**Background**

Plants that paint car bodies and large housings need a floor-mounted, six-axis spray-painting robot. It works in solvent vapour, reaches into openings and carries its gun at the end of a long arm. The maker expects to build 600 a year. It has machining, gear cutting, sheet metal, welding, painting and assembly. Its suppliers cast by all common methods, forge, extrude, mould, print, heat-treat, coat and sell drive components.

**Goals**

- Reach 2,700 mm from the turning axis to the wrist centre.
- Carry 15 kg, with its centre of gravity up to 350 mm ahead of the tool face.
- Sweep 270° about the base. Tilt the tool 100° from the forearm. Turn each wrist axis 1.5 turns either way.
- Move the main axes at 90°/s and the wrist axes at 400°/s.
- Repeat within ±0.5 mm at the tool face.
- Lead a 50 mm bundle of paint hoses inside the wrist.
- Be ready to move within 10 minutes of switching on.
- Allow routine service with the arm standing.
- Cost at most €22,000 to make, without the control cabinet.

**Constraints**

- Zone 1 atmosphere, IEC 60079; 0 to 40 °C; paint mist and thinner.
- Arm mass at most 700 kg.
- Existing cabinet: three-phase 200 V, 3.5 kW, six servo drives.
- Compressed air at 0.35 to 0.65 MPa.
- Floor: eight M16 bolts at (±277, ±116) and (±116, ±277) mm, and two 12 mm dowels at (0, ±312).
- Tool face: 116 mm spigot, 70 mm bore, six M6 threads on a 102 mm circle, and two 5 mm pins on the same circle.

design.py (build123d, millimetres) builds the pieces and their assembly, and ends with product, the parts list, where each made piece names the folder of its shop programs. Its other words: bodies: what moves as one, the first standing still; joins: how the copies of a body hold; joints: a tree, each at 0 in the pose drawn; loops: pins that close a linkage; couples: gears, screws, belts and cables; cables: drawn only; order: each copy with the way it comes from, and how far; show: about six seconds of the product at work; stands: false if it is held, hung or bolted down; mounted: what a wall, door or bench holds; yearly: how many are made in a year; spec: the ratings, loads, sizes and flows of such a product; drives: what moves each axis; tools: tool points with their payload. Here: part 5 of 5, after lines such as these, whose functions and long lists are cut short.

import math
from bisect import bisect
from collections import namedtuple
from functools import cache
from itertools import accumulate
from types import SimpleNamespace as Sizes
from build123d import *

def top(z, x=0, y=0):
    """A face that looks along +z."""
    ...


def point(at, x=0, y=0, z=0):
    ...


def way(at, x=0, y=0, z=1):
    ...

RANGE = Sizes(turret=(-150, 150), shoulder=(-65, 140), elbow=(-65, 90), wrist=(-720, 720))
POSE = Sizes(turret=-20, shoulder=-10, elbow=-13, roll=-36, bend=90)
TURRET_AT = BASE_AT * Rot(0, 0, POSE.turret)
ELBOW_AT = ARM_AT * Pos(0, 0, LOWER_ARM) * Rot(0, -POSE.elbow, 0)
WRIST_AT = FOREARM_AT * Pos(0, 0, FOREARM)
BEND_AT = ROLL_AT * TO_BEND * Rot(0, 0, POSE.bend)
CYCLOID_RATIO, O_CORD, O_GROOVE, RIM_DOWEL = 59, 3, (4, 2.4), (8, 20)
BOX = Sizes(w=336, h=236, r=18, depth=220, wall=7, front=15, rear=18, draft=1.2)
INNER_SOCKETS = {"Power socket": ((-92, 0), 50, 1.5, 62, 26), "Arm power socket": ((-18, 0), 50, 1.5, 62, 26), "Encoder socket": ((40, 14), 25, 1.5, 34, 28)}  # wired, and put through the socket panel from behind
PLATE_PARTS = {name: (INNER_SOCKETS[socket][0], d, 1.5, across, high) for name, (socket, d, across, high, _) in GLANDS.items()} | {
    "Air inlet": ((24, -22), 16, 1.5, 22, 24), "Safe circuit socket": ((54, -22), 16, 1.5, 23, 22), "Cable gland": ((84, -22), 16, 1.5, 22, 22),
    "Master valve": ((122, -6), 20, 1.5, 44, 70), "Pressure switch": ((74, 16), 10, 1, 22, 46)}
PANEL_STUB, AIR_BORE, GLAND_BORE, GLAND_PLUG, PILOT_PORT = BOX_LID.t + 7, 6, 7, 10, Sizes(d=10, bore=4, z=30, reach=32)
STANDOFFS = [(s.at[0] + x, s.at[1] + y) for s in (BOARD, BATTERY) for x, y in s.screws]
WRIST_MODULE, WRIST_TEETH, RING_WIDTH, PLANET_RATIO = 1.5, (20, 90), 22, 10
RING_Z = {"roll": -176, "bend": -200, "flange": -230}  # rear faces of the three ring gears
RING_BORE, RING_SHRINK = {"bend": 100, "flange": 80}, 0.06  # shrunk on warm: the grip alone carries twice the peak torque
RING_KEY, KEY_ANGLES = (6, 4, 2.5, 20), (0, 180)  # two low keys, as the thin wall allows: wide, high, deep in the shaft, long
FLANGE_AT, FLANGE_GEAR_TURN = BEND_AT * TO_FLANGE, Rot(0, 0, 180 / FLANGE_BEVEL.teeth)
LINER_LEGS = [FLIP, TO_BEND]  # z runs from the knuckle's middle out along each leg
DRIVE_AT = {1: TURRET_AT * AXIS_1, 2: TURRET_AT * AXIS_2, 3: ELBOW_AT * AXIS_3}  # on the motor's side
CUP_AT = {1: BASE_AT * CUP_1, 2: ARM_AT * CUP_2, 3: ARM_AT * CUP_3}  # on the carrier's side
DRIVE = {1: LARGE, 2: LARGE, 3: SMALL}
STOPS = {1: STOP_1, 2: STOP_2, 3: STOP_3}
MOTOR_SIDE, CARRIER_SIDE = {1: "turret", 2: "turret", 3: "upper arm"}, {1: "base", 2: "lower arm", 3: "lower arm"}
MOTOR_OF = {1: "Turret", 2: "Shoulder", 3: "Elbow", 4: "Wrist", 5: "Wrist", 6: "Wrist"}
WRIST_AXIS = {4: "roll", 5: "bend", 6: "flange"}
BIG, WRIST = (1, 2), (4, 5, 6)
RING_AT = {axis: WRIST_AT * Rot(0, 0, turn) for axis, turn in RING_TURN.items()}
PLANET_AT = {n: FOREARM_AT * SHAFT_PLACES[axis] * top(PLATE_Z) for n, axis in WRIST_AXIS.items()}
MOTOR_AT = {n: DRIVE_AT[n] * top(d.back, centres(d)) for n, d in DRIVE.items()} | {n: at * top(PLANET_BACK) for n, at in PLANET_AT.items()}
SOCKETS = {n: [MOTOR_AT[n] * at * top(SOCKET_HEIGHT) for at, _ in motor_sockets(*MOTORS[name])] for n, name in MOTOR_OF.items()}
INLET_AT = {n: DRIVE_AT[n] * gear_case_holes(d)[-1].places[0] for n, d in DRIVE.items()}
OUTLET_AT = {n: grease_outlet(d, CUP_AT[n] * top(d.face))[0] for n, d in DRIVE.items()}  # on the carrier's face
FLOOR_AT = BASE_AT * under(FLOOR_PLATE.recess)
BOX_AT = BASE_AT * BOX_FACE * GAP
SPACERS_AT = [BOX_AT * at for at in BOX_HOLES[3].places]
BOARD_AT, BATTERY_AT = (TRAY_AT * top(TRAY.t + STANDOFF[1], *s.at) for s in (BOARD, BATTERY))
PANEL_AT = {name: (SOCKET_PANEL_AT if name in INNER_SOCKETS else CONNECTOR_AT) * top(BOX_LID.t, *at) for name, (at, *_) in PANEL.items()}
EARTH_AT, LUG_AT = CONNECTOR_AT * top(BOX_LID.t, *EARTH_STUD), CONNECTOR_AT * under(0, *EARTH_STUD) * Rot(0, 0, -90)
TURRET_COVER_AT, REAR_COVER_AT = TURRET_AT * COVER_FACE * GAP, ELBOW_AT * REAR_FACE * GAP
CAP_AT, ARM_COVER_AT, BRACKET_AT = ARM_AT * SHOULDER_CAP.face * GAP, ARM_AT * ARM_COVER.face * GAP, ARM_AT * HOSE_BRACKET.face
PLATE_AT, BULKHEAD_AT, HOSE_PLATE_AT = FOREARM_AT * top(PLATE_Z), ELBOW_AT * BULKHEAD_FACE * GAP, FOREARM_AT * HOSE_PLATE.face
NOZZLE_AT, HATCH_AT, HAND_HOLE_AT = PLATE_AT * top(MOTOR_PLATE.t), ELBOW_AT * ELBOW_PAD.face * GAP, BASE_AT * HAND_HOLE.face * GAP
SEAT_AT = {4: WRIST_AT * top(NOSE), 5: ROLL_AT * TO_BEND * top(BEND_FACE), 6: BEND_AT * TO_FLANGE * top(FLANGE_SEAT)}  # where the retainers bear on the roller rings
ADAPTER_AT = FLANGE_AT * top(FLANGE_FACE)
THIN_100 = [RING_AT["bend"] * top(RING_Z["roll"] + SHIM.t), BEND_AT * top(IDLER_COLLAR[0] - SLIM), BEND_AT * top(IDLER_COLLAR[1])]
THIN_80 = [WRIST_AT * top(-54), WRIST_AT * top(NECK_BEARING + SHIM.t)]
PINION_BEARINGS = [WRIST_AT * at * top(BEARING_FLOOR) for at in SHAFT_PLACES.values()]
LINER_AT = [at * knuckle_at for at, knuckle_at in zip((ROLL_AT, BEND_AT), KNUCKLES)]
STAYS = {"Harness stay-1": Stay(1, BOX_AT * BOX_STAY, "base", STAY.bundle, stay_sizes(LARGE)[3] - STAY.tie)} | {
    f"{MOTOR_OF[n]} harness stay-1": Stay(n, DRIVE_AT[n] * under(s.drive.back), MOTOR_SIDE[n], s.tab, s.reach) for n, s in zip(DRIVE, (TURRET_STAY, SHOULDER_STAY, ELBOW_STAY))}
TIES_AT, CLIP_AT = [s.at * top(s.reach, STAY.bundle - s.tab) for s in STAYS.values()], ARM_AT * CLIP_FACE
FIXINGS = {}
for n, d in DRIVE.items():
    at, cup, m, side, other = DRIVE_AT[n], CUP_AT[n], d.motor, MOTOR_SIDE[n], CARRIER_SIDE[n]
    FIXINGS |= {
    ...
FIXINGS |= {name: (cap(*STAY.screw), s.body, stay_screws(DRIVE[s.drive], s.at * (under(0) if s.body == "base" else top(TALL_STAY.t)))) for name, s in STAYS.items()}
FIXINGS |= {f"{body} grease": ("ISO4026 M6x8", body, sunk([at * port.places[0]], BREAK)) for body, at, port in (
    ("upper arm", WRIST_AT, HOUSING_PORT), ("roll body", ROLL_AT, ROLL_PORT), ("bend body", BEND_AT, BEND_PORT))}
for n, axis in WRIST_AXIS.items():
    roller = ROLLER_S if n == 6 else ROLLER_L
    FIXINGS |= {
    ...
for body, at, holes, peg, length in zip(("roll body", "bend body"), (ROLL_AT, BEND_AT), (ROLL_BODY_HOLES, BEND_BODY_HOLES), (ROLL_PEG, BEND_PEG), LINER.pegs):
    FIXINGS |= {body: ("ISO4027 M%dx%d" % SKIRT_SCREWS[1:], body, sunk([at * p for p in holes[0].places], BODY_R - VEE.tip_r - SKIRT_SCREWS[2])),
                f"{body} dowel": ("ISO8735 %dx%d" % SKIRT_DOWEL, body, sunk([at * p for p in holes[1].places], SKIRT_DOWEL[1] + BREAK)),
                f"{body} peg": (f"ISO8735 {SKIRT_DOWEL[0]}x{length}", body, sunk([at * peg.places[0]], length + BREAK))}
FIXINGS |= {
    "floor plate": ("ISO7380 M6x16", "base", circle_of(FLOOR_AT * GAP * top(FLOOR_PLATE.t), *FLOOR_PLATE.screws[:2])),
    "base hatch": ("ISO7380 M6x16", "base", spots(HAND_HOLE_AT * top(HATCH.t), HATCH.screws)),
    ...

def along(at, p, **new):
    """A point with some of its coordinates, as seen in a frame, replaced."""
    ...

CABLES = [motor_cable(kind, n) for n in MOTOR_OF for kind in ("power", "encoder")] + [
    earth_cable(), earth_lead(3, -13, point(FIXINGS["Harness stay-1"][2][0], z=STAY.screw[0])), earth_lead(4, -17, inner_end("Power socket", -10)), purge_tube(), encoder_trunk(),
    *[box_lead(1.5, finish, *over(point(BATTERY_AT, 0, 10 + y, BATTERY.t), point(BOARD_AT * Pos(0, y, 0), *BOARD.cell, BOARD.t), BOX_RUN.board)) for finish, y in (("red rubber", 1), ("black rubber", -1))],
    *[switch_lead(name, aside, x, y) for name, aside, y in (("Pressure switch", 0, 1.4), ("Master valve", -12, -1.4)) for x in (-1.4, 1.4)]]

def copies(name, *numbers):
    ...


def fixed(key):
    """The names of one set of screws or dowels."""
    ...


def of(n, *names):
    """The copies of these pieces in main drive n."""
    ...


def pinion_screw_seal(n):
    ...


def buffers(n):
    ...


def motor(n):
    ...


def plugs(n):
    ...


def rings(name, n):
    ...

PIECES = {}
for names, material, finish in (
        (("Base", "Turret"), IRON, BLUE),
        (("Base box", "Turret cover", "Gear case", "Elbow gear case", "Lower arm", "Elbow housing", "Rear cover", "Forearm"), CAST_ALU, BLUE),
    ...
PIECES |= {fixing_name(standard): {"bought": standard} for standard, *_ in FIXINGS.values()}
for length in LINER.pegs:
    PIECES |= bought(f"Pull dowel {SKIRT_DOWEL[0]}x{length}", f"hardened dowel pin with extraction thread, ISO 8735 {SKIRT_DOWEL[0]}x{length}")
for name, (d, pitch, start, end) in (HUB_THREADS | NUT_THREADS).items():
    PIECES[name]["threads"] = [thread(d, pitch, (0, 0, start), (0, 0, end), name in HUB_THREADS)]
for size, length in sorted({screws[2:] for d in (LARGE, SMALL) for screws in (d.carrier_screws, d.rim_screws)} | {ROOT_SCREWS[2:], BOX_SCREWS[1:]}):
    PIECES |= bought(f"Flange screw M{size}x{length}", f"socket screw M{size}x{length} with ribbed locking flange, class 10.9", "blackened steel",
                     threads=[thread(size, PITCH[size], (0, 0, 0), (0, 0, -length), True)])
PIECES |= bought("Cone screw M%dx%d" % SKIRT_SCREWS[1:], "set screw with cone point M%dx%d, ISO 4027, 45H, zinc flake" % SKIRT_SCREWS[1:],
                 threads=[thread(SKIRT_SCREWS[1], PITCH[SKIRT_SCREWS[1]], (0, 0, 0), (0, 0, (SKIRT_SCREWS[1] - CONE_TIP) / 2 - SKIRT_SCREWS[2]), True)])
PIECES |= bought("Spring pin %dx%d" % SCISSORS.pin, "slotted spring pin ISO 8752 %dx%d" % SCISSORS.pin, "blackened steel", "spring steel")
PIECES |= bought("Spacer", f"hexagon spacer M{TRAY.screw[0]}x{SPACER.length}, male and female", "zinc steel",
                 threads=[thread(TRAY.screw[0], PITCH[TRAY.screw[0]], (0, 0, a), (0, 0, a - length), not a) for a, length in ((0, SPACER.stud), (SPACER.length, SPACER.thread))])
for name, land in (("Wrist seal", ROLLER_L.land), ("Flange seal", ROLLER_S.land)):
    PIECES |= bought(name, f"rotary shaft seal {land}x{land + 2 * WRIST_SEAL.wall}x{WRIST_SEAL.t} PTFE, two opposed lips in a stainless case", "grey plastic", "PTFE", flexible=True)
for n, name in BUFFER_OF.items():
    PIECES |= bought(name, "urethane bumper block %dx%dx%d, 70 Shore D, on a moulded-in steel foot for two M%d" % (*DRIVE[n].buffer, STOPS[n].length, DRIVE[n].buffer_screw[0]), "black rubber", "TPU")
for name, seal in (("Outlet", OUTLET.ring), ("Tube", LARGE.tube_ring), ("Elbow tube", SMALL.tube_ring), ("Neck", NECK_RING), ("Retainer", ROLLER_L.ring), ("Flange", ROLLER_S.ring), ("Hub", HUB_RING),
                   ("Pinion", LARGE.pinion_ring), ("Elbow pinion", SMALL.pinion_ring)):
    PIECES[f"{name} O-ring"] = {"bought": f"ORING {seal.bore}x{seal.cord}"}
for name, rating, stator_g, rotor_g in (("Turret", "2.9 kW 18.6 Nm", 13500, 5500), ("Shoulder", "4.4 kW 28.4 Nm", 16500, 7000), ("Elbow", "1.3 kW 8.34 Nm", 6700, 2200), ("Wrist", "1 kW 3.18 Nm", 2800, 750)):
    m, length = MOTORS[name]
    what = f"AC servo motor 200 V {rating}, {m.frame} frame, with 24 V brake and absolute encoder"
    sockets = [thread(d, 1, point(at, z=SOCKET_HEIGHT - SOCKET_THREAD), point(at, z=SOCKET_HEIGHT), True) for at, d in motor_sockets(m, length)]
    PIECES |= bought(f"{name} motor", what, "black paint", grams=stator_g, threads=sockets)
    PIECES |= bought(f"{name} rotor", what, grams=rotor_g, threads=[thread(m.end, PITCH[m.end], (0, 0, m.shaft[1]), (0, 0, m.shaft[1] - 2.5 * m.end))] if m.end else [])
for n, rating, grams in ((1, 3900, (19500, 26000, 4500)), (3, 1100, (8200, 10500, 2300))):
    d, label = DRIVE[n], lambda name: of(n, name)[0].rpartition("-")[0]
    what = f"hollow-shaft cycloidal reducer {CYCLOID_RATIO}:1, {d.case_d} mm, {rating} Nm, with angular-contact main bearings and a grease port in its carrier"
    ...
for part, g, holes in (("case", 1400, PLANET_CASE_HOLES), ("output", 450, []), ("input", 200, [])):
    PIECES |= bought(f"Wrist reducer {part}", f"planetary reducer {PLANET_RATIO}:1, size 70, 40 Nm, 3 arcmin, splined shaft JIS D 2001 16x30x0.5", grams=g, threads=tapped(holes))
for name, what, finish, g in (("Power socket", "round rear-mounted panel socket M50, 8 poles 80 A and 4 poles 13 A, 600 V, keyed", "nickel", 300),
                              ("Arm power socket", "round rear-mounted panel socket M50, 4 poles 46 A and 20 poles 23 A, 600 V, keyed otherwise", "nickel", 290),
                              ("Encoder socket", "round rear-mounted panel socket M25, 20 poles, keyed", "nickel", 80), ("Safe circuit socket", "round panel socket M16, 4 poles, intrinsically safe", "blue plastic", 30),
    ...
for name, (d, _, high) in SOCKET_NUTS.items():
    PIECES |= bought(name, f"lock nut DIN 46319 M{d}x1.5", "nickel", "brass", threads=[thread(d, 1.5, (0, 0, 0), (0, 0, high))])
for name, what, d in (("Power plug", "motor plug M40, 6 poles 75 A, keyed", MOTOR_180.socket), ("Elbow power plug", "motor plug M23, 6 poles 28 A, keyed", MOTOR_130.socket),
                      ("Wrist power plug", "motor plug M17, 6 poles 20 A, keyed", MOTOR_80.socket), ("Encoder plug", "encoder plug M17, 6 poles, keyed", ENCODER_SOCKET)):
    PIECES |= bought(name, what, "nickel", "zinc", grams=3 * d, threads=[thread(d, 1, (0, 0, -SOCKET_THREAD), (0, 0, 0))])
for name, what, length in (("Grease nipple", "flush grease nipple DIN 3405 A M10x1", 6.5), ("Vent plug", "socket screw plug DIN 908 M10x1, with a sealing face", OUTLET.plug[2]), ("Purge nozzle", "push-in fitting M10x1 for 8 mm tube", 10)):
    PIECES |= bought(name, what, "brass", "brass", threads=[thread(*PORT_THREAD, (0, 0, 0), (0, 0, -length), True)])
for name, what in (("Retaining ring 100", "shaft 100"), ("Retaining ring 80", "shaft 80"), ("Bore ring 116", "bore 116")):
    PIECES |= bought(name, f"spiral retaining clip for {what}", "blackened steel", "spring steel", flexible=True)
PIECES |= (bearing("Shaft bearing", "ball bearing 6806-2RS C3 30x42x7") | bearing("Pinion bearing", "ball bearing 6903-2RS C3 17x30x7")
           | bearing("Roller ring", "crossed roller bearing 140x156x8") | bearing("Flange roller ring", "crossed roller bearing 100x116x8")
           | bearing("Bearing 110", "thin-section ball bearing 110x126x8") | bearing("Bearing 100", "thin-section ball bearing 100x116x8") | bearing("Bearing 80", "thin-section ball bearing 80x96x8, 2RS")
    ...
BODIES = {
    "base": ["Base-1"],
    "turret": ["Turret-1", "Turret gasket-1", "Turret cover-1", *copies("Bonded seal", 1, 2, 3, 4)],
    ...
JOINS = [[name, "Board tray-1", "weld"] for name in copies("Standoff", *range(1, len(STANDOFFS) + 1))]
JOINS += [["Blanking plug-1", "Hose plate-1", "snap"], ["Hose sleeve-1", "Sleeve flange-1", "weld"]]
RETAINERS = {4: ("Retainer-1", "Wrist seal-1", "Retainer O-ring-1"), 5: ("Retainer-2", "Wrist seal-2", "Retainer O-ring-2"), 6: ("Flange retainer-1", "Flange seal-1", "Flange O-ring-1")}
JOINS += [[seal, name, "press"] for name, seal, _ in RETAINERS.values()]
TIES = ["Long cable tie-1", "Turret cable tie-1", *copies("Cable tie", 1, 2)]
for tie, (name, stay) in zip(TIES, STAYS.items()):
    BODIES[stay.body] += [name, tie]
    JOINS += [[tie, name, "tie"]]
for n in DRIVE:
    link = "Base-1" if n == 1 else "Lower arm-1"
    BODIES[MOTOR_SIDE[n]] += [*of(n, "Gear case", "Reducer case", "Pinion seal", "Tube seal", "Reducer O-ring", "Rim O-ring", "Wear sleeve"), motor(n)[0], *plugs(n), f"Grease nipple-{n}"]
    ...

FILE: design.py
for n, axis in WRIST_AXIS.items():
    k = n - 3
    BODIES["upper arm"] += [motor(n)[0], *plugs(n), f"Wrist reducer case-{k}", f"Shaft bearing outer-{k}", f"Pinion bearing outer-{k}", f"Needle bearing-{k}", f"Shaft seal-{k}", f"Grommet-{k}"]
    BODIES[f"shaft {n}"] = [f"Wrist reducer output-{k}", f"Coupling lid-{k}", f"Shaft tube-{k}", *copies("Shaft coupling", 2 * k - 1, 2 * k), f"{axis.title()} pinion-1",
                            f"Scissors gear-{k}", f"Scissors spring-{k}", f"Shaft bearing inner-{k}", f"Pinion bearing inner-{k}"]
    BODIES[f"rotor {n}"] = [motor(n)[1], f"Wrist reducer input-{k}", f"Wrist motor key-{k}"]
    JOINS += [[name, f"Shaft tube-{k}", "weld"] for name in copies("Shaft coupling", 2 * k - 1, 2 * k)]  # in the chamfer's vee, dressed flush to pass the bearing
    JOINS += [[f"Coupling lid-{k}", f"Shaft coupling-{2 * k - 1}", "weld"], [f"Shaft coupling-{2 * k - 1}", f"Wrist reducer output-{k}", "glue"]]
    JOINS += [[f"Shaft seal-{k}", "Bulkhead-1", "press"], [f"Grommet-{k}", "Motor plate-1", "snap"]]
    JOINS += [[f"Needle bearing-{k}", "Wrist housing-1", "press"], [f"Shaft bearing outer-{k}", "Bulkhead-1", "press"], [f"Pinion bearing outer-{k}", "Wrist neck-1", "press"]]
for key, (_, body, _) in FIXINGS.items():
    BODIES[body] += fixed(key)
DOWELLED = {"plate dowels": "Elbow housing-1", "forearm dowel": "Elbow housing-1", "wrist dowel": "Forearm-1", "neck dowel": "Wrist housing-1", "bulkhead dowels": "Elbow housing-1", "flange dowel": "Flange gear-1"}
DOWELLED |= {f"{body} body {key}": f"{body.title()} body-1" for body in ("roll", "bend") for key in ("dowel", "peg")} | {f"spring pin {n}": f"{axis.title()} pinion-1" for n, axis in WRIST_AXIS.items()}
DOWELLED |= {f"{key} dowel {n}": of(n, name)[0] for n in DRIVE for key, name in (("rim", "Gear case"), ("carrier", "Reducer carrier"))}
JOINS += [[name, seat, "press"] for key, seat in DOWELLED.items() for name in fixed(key)]  # those shut in between two pieces are m6 in H7, drawn at size


def hinge(name, on, moves, at, axis=(0, 0, 1), limits=None, now=0):
    joint = {"name": name, "type": "hinge", "on": on, "moves": moves, "at": [round(c, 4) for c in at.position], "axis": [round(c, 7) for c in way(at, *axis)]}
    return joint | ({"range": [a - now for a in limits]} if limits else {})


JOINTS = [hinge("turret", "base", "turret", DRIVE_AT[1], (0, 0, -1), RANGE.turret, POSE.turret),
          hinge("shoulder", "turret", "lower arm", DRIVE_AT[2], (0, 0, 1), RANGE.shoulder, POSE.shoulder),
          hinge("elbow", "lower arm", "upper arm", DRIVE_AT[3], (0, 0, -1), RANGE.elbow, POSE.elbow),
          hinge("roll", "upper arm", "roll body", SEAT_AT[4], (0, 0, 1), RANGE.wrist, POSE.roll),
          hinge("bend", "roll body", "bend body", SEAT_AT[5], (0, 0, 1), RANGE.wrist, POSE.bend),
          hinge("flange", "bend body", "flange", SEAT_AT[6], (0, 0, 1), RANGE.wrist),
          hinge("idler", "bend body", "idler", THIN_100[1]),
          hinge("bend shaft", "roll body", "bend shaft", THIN_100[0]),
          hinge("flange shaft", "bend shaft", "flange shaft", THIN_80[0])]
# Two ring gears are shrunk and keyed fast to their hollow shafts, and turn in the wrist housing by the sum of the axes before them.
JOINTS += [hinge(f"{axis} ring", "upper arm", f"{axis} ring", WRIST_AT * top(RING_Z[axis] + RING_WIDTH / 2)) for axis in RING_BORE]
LOOPS = [{"between": [f"{axis} ring", f"{axis} shaft"], "at": list(point(RING_AT[axis], d / 2, 0, RING_Z[axis] + RING_WIDTH / 2)), "axis": list(way(WRIST_AT))} for axis, d in RING_BORE.items()]
COUPLES = [{"follows": "idler", "drive": "flange", "ratio": 1, "between": ["Bevel idler-1", "Flange gear-1"]},
           {"follows": "bend shaft", "drive": "bend", "ratio": 1, "between": ["Bend shaft-1", "Bend hub-1"]},
           {"follows": "flange shaft", "drive": "idler", "ratio": 1, "between": ["Flange shaft-1", "Bevel idler-1"]}]
AXES = {1: "turret", 2: "shoulder", 3: "elbow"} | WRIST_AXIS
for n, d in DRIVE.items():
    JOINTS += [hinge(f"input {n}", MOTOR_SIDE[n], f"input {n}", DRIVE_AT[n]), hinge(f"rotor {n}", MOTOR_SIDE[n], f"rotor {n}", MOTOR_AT[n])]
    COUPLES += [{"follows": f"input {n}", "drive": AXES[n], "ratio": -CYCLOID_RATIO, "between": of(n, "Reducer input", "Reducer carrier"), "unit": True},
                {"follows": f"rotor {n}", "drive": f"input {n}", "ratio": -d.teeth[1] / d.teeth[0], "between": of(n, "Pinion", "Centre gear")}]
for n, axis in WRIST_AXIS.items():
    JOINTS += [hinge(f"shaft {n}", "upper arm", f"shaft {n}", PINION_BEARINGS[n - 4]), hinge(f"rotor {n}", "upper arm", f"rotor {n}", MOTOR_AT[n])]
    COUPLES += [{"follows": f"shaft {n}", "drive": "roll" if n == 4 else f"{axis} ring", "ratio": -WRIST_TEETH[1] / WRIST_TEETH[0],
                 "between": [f"{axis.title()} pinion-1", "Roll hub-1" if n == 4 else f"{axis.title()} ring gear-1"]},
                {"follows": f"rotor {n}", "drive": f"shaft {n}", "ratio": PLANET_RATIO, "between": [f"Wrist reducer input-{n - 3}", f"Wrist reducer output-{n - 3}"], "unit": True}]
# Torque at the joint: the motor's, times 177, 162 or 45, at 80 % in the main drives and 80 to 85 % in the wrist; the controller holds the peaks to what the reducers bear.
RATINGS = {1: (2630, 6400, 100), 2: (3900, 7800, 100), 3: (1080, 2700, 110), 4: (121, 250, 450), 5: (117, 180, 450), 6: (114, 180, 550)}
# The flange's motor turns with the roll as well as with the bend
DRIVEN = [{"joint": AXES[n], "by": motor(n), "rated": rated, "peak": peak, "speed": speed, "brake": True} | ({"with": AXES[n - 1]} if n > 4 else {}) for n, (rated, peak, speed) in RATINGS.items()]


def put(names, at=None, side=1, travel=60, axis=None):
    """A step of assembly: from a frame's +z, or its -z."""
    step = {"put": [names] if isinstance(names, str) else list(names)}
    return step | ({"from": [round(c, 7) for c in way(at, *(axis or (0, 0, side)))], "travel": travel} if at else {})


def screwed(key, travel=70):
    """A set of screws or dowels, each along its own axis."""
    names, places = fixed(key), FIXINGS[key][2]
    if all((way(at) - way(places[0])).length < 1e-6 for at in places):
        return [put(names, places[0], 1, travel)]
    return [put(name, at, 1, travel) for name, at in zip(names, places)]


def group(name, *steps):
    return {"group": name, "steps": [s for step in steps for s in (step if isinstance(step, list) else [step])]}


def main_drive(n):
    """Built and run on the bench."""
    at, (case, carrier, shaft) = DRIVE_AT[n], of(n, "Reducer case", "Reducer carrier", "Reducer input")
    stay = [step for name, s in STAYS.items() if s.drive == n and s.body != "base" for step in (put(name, s.at), *screwed(name))]
    return [group(f"reducer {n}", put([case, carrier, shaft]), put(of(n, "Reducer O-ring"), at, -1), put(of(n, "Centre gear"), at, -1), screwed(f"wheel {n}"), screwed(f"carrier dowel {n}"),
                  put(f"Outlet O-ring-{n}", at)),
            group(f"motor {n}", put(motor(n)), put(of(n, "Pinion key"), at, axis=(1, 0, 0), travel=120), *[put(name, at) for name in of(n, "Pinion", "Pinion O-ring", "Pinion washer")],
                  put(pinion_screw_seal(n), at), screwed(f"pinion {n}")),
            group(f"tube {n}", put(of(n, "Cable tube")), put(of(n, "Tube flange"), at), put(of(n, "Tube O-ring"), at, -1, 180)),
            group(f"drive {n}", put(of(n, "Gear case")), put(of(n, "Wear sleeve"), at), put(of(n, "Pinion seal", "Tube seal", "Rim O-ring"), at, -1), screwed(f"rim dowel {n}"),
                  put(f"Grease nipple-{n}", INLET_AT[n], 1, 120), put(f"@reducer {n}", at, 1, 120), screwed(f"case {n}"),
                  put(f"@motor {n}", at, -1, 100), screwed(f"motor {n}", 320), put(f"@tube {n}", at, 1, 180), screwed(f"tube {n}"), stay)]


def seal_and_buffers(n):
    return [put(of(n, "Joint seal"), CUP_AT[n], -1), put(buffers(n), CUP_AT[n], -1), *screwed(f"buffer {n}", STOPS[n].length + 20)]


def bolted_on(n, travel):
    """From inside the link on the carrier's side."""
    return [*screwed(f"carrier {n}", travel), put(f"Vent plug-{n}", OUTLET_AT[n], 1, travel)]


def plugged(n):
    """Once the harness is drawn: through the turret's cover, the elbow's hatch, or from the rear."""
    off = way(MOTOR_AT[n], 0, 10, 0)
    if n in BIG:
        ways = [[along(TURRET_AT, at.position, z=780) - at.position, way(TURRET_COVER_AT, z=330)] for at in SOCKETS[n]]
    elif n in WRIST:
        ways = [[way(REAR_COVER_AT, z=120)]] * 2
    else:
        ways = [[along(ELBOW_AT, at.position, y=110) - at.position, way(HATCH_AT, z=200), way(HATCH_AT, 60, -50, 0), way(HATCH_AT, z=200)] for at in SOCKETS[n]]
    return [put(name) | {"path": [list(v) for v in (off, *moves)]} for name, moves in zip(plugs(n), ways)]


def closed(gasket, lid, at, travel=60, screws=None):
    return [put(gasket, at), put(lid, at, 1, travel), *screwed(screws or lid[:-2].lower())]


def wrist_drive(n):
    k, at = n - 3, PLANET_AT[n]
    return [group(f"motor {n}", put(motor(n)), put(f"Wrist motor key-{k}", at, axis=(1, 0, 0))),
            group(f"drive {n}", put([f"Wrist reducer {part}-{k}" for part in ("case", "output", "input")]), put(f"@motor {n}", at, -1), screwed(f"motor {n}", 160)),
            group(f"pinion {n}", put(f"{WRIST_AXIS[n].title()} pinion-1"), put(f"Scissors gear-{k}", at, -1, 140), put(f"Scissors spring-{k}", at, -1, 140), screwed(f"spring pin {n}", 30)),
            group(f"coupling {n}", put(f"Shaft coupling-{2 * k - 1}"), put(f"Coupling lid-{k}", at)),
            group(f"shaft {n}", put(f"Shaft tube-{k}"), put(f"@coupling {n}", at, -1), put(f"Shaft coupling-{2 * k}", at))]


W, B, T = WRIST_AT, BEND_AT, FLANGE_AT
WRIST_STEPS = [
    group("roll hub", put("Roll hub-1"), put(rings("Roller ring", 1), W, -1, 100), put("Ring nut-1", W, -1, 100), put(rings("Bearing 110", 1), W), put("Shim 110-1", W), put("Bend shaft-1", W, 1, 180),
          put(rings("Bearing 100", 1), W, -1), put("Shim 100-1", W, -1), put("Retaining ring 100-1", W, -1),
          put(rings("Bearing 80", 1), W), put("Shim 80-1", W), put("Flange shaft-1", W, 1, 245), put("Retaining ring 80-1", W, -1), put("Hub O-ring-1", W),
          [put(f"Ring gear key-{k}", at, axis=(1, 0, 0)) for k, at in enumerate((RING_AT[axis] * Rot(0, 0, a) for axis in RING_BORE for a in KEY_ANGLES), 1)]),
    group("bend hub", put("Bend hub-1"), put(rings("Roller ring", 2), B, -1), put("Ring nut-2", B, -1), put(rings("Bearing 100", 2), B), put("Bevel idler-1", B, 1, 100),
          put(rings("Bearing 100", 3), B), put("Bore ring 116-1", B), put("Hub O-ring-2", B)),
    group("flange gear", put("Flange gear-1"), put("Shim 100-2", T, -1), put(rings("Flange roller ring", 1), T, -1), put("Flange ring nut-1", T, -1), screwed("flange dowel")),
    *[group(f"liner {k}", put(f"Knuckle liner-{k}"), [put(f"Liner X-ring-{2 * k - 1 + end}", at * leg, 1, 20) for end, leg in enumerate(LINER_LEGS)]) for k, at in enumerate(LINER_AT, 1)],
    *[group(f"retainer {n}", put(name), put(seal, SEAT_AT[n]), put(face_seal, SEAT_AT[n], -1)) for n, (name, seal, face_seal) in RETAINERS.items()],
    group("sleeve", put("Hose sleeve-1"), put("Sleeve flange-1", W, -1)),
    group("neck", put("Wrist neck-1"), put("Neck O-ring-1", W), *[put(rings("Pinion bearing", k), W) for k in (1, 2, 3)]),
    group("wrist", put("Wrist housing-1"), put(copies("Needle bearing", 1, 2, 3), W, -1, 110), screwed("neck dowel"), put("@roll hub", W, 1, 190), put("@retainer 4", W, 1, 80), screwed("retainer 4"),
          *[put(name, W, -1, 120) for name in ("@pinion 4", "Bend ring gear-1", "Retaining ring 100-2", "@pinion 5", "Flange ring gear-1", "Retaining ring 80-2", "@pinion 6")],
          put("@neck", W, -1, 80), screwed("neck", 170), *[put(names, W, -1, 160) for names in (rings("Bearing 80", 2), "Shim 80-2", "Retaining ring 80-3")], put("@sleeve", W, -1, 350), screwed("sleeve", 140),
          put("@liner 1", W), put("Roll body-1", W, 1, 140), screwed("roll body dowel", 40), screwed("roll body", 40), screwed("roll body peg"),
          put("@bend hub", B, 1, 80), put("@retainer 5", B, 1, 70), screwed("retainer 5"),
          put("@liner 2", B), put("Bend body-1", B, 1, 140), screwed("bend body dowel", 40), screwed("bend body", 40), screwed("bend body peg"),
          put("@flange gear", T), put("@retainer 6", T), screwed("retainer 6"), put("Tool flange-1", T), screwed("tool flange"),
          *[screwed(f"{body} grease", 30) for body in ("upper arm", "roll body", "bend body")])]
# Base and turret are bolted together and shut lying on their side, before the arms go on; nothing that is serviced lies under the floor plate.
# The harness comes wired, with its sockets and plugs, and is drawn in from the base box, the two large plugs first. A hand through the base's hatch leads them into the cable tube one by one.
# Before each tie is drawn, the harness is turned by the angle that its joint stands off mid-travel.
ORDER = group("all",
    *[main_drive(n) for n in DRIVE], *[wrist_drive(n) for n in WRIST], WRIST_STEPS,
    group("turret", put("Turret-1"), put(copies("Bonded seal", 1, 2, 3, 4), TURRET_AT), screwed("lifting pad"), put("@drive 1", DRIVE_AT[1], 1, 310), screwed("rim 1"), put("@drive 2", DRIVE_AT[2], 1, 340), screwed("rim 2")),
    group("lower arm", put("Lower arm-1"), seal_and_buffers(2), seal_and_buffers(3)),
    group("motor plate", put("Motor plate-1"), put("Purge nozzle-1", PLATE_AT), *[[put(f"@drive {n}", PLATE_AT, -1, 70), *screwed(f"reducer {n}")] for n in WRIST]),
    group("bulkhead", put("Bulkhead-1"), *[put(rings("Shaft bearing", k), BULKHEAD_AT, -1) for k in (1, 2, 3)], put(copies("Shaft seal", 1, 2, 3), BULKHEAD_AT, -1)),
    group("hose plate", put("Hose plate-1"), put("Blanking plug-1", HOSE_PLATE_AT)),
    group("upper arm", put("Elbow housing-1"), put("@drive 3", DRIVE_AT[3], 1, 260), screwed("rim 3"), screwed("plate dowels"), put("@motor plate", PLATE_AT, -1, 80), screwed("motor plate"),
          screwed("bulkhead dowels"), put("Bulkhead gasket-1", W), put("@bulkhead", W), screwed("bulkhead"), *[put(f"@shaft {n}", W, 1, 520) for n in WRIST], screwed("forearm dowel"), put("Forearm-1", W, 1, 900), screwed("forearm"),
          screwed("wrist dowel"), put("@wrist", W, 1, 140),
          [put(name) | {"path": [list(way(at, z=80)), list(way(at, 120, 0, 0))]} for name, at in zip(fixed("wrist"), FIXINGS["wrist"][2])], put("@hose plate", HOSE_PLATE_AT), screwed("hose plate")),

    group("base box", put("Base box-1"), put("Harness stay-1") | {"path": [list(way(BOX_AT, *v)) for v in ((0, 0, 50), (0, -12, 0), (0, 0, BOX.depth))]}, screwed("Harness stay-1", BOX.depth),
          put(copies("Spacer", *range(1, len(SPACERS_AT) + 1)), BOX_AT, 1, BOX.depth)),
    group("board tray", put("Board tray-1"), put(copies("Standoff", *range(1, len(STANDOFFS) + 1)), BOARD_AT), put(["Encoder board-1", "Battery-1"], BOARD_AT), screwed("board"), screwed("battery")),
    group("socket panel", put("Socket panel-1"), put([f"{name}-1" for name in INNER_SOCKETS], BOX_AT, -1), put([*copies("Socket nut", 1, 2), "Encoder socket nut-1"], BOX_AT)),
    group("connector plate", put("Connector plate-1"), *[put(f"{name}-1", PANEL_AT[name]) for name in PLATE_PARTS],
          put("Earth stud seal-1", EARTH_AT), screwed("earth"), put("Earth lug-1", LUG_AT), put("Nut M5-1", LUG_AT)),
    group("weight", put("Weight adapter-1"), put("Weight rod-1", T), screwed("rod"), put("Weight stud-1", T), put("Test weight-1", T)),
    put("Base-1"), seal_and_buffers(1), put("@turret", CUP_AT[1], -1, 190), bolted_on(1, 330), closed("Floor gasket-1", "Floor plate-1", FLOOR_AT),
    put("@lower arm", DRIVE_AT[2], 1, 190), bolted_on(2, 200), put("@upper arm", DRIVE_AT[3], -1, 160), bolted_on(3, 200),
    put("Box gasket-1", BOX_AT), put("@base box", BOX_AT), screwed("base box", BOX.depth + 20),
    [put(tie) | {"in_place": "tied"} for tie in TIES], put("Harness clip-1", CLIP_AT, 1, 130), screwed("harness clip", 130), put(copies("Grommet", 1, 2, 3), PLATE_AT, -1, 240), *[plugged(n) for n in MOTOR_OF],
    put("@socket panel", BOX_AT, 1, 130), screwed("socket panel", 130), put("@board tray", BOX_AT, 1, 130), screwed("board tray", 130),
    put(copies("Box cover gasket", 1, 2), BOX_AT), put("@connector plate", BOX_AT), screwed("connector plate"), put("Battery cover-1", BOX_AT), screwed("battery cover"),
    closed("Turret gasket-1", "Turret cover-1", TURRET_COVER_AT), closed("Cap gasket-1", "Shoulder cap-1", CAP_AT), closed("Arm gasket-1", "Arm cover-1", ARM_COVER_AT),
    closed("Hatch gasket-1", "Elbow hatch-1", HATCH_AT), closed("Hatch gasket-2", "Elbow hatch-2", HAND_HOLE_AT, screws="base hatch"), closed("Rear gasket-1", "Rear cover-1", REAR_COVER_AT, 260),
    put("Hose bracket-1", BRACKET_AT), screwed("hose bracket"), put("@weight", T), screwed("adapter"))["steps"]

# The taught points of a job: axes 1 to 6, the seconds to get there, and whether at a steady speed. It reaches out to an upright panel 2,250 ahead of axis 1,
# lays three strokes 1,400 long and 300 apart with the flange within 3 degrees of square to it, draws back, and comes home.
TAUGHT = [((-16, 39, 22, -143, 26, 37), 1, False),
          ((3, 34, 19, -82, 17, -17), 0.5, True), ((20, 39, 30, -28, 24, -73), 0.5, True), ((20, 43, 24, -49, 32, -54), 0.3, False),
          ((3, 38, 13, -90, 29, -14), 0.5, True), ((-16, 43, 18, -132, 34, 21), 0.5, True), ((-16, 49, 16, -128, 43, 11), 0.3, False),
          ((3, 45, 11, -95, 40, -15), 0.5, True), ((21, 49, 21, -62, 40, -44), 0.5, True),
          ((27, -9, -49, -66, 55, -43), 1.1, False), ((*vars(POSE).values(), 0), 0.9, False)]

product = {
    "name": "Six-axis spray-painting robot",
    "yearly": 600,
    "pieces": PIECES, "bodies": BODIES, "joins": JOINS, "joints": JOINTS, "loops": LOOPS, "couples": COUPLES, "drives": DRIVEN, "cables": CABLES, "order": ORDER,
    "tools": [{"on": "Tool flange-1", "at": list(ADAPTER_AT.position), "payload_kg": 15}],
    "stands": False, "mounted": ["Base-1"],
    "show": [{"move": {axis: angle - getattr(POSE, axis, 0) for axis, angle in zip(AXES.values(), angles)}, "seconds": seconds, "steady": steady} for angles, seconds, steady in TAUGHT],
    "spec": {"grams": 653000 + 8000, "volts": 200, "watts": 3500,
             "mates": [["Tool flange-1", "PCD 102"]],
             "flows": [{"of": "air", "bar": 0.4, "in": list(point(NOZZLE_AT, z=14)), "out": list(point(PANEL_AT["Master valve"], z=60)), "bore": AIR_BORE}]},  # while the pilot holds the valve open
}
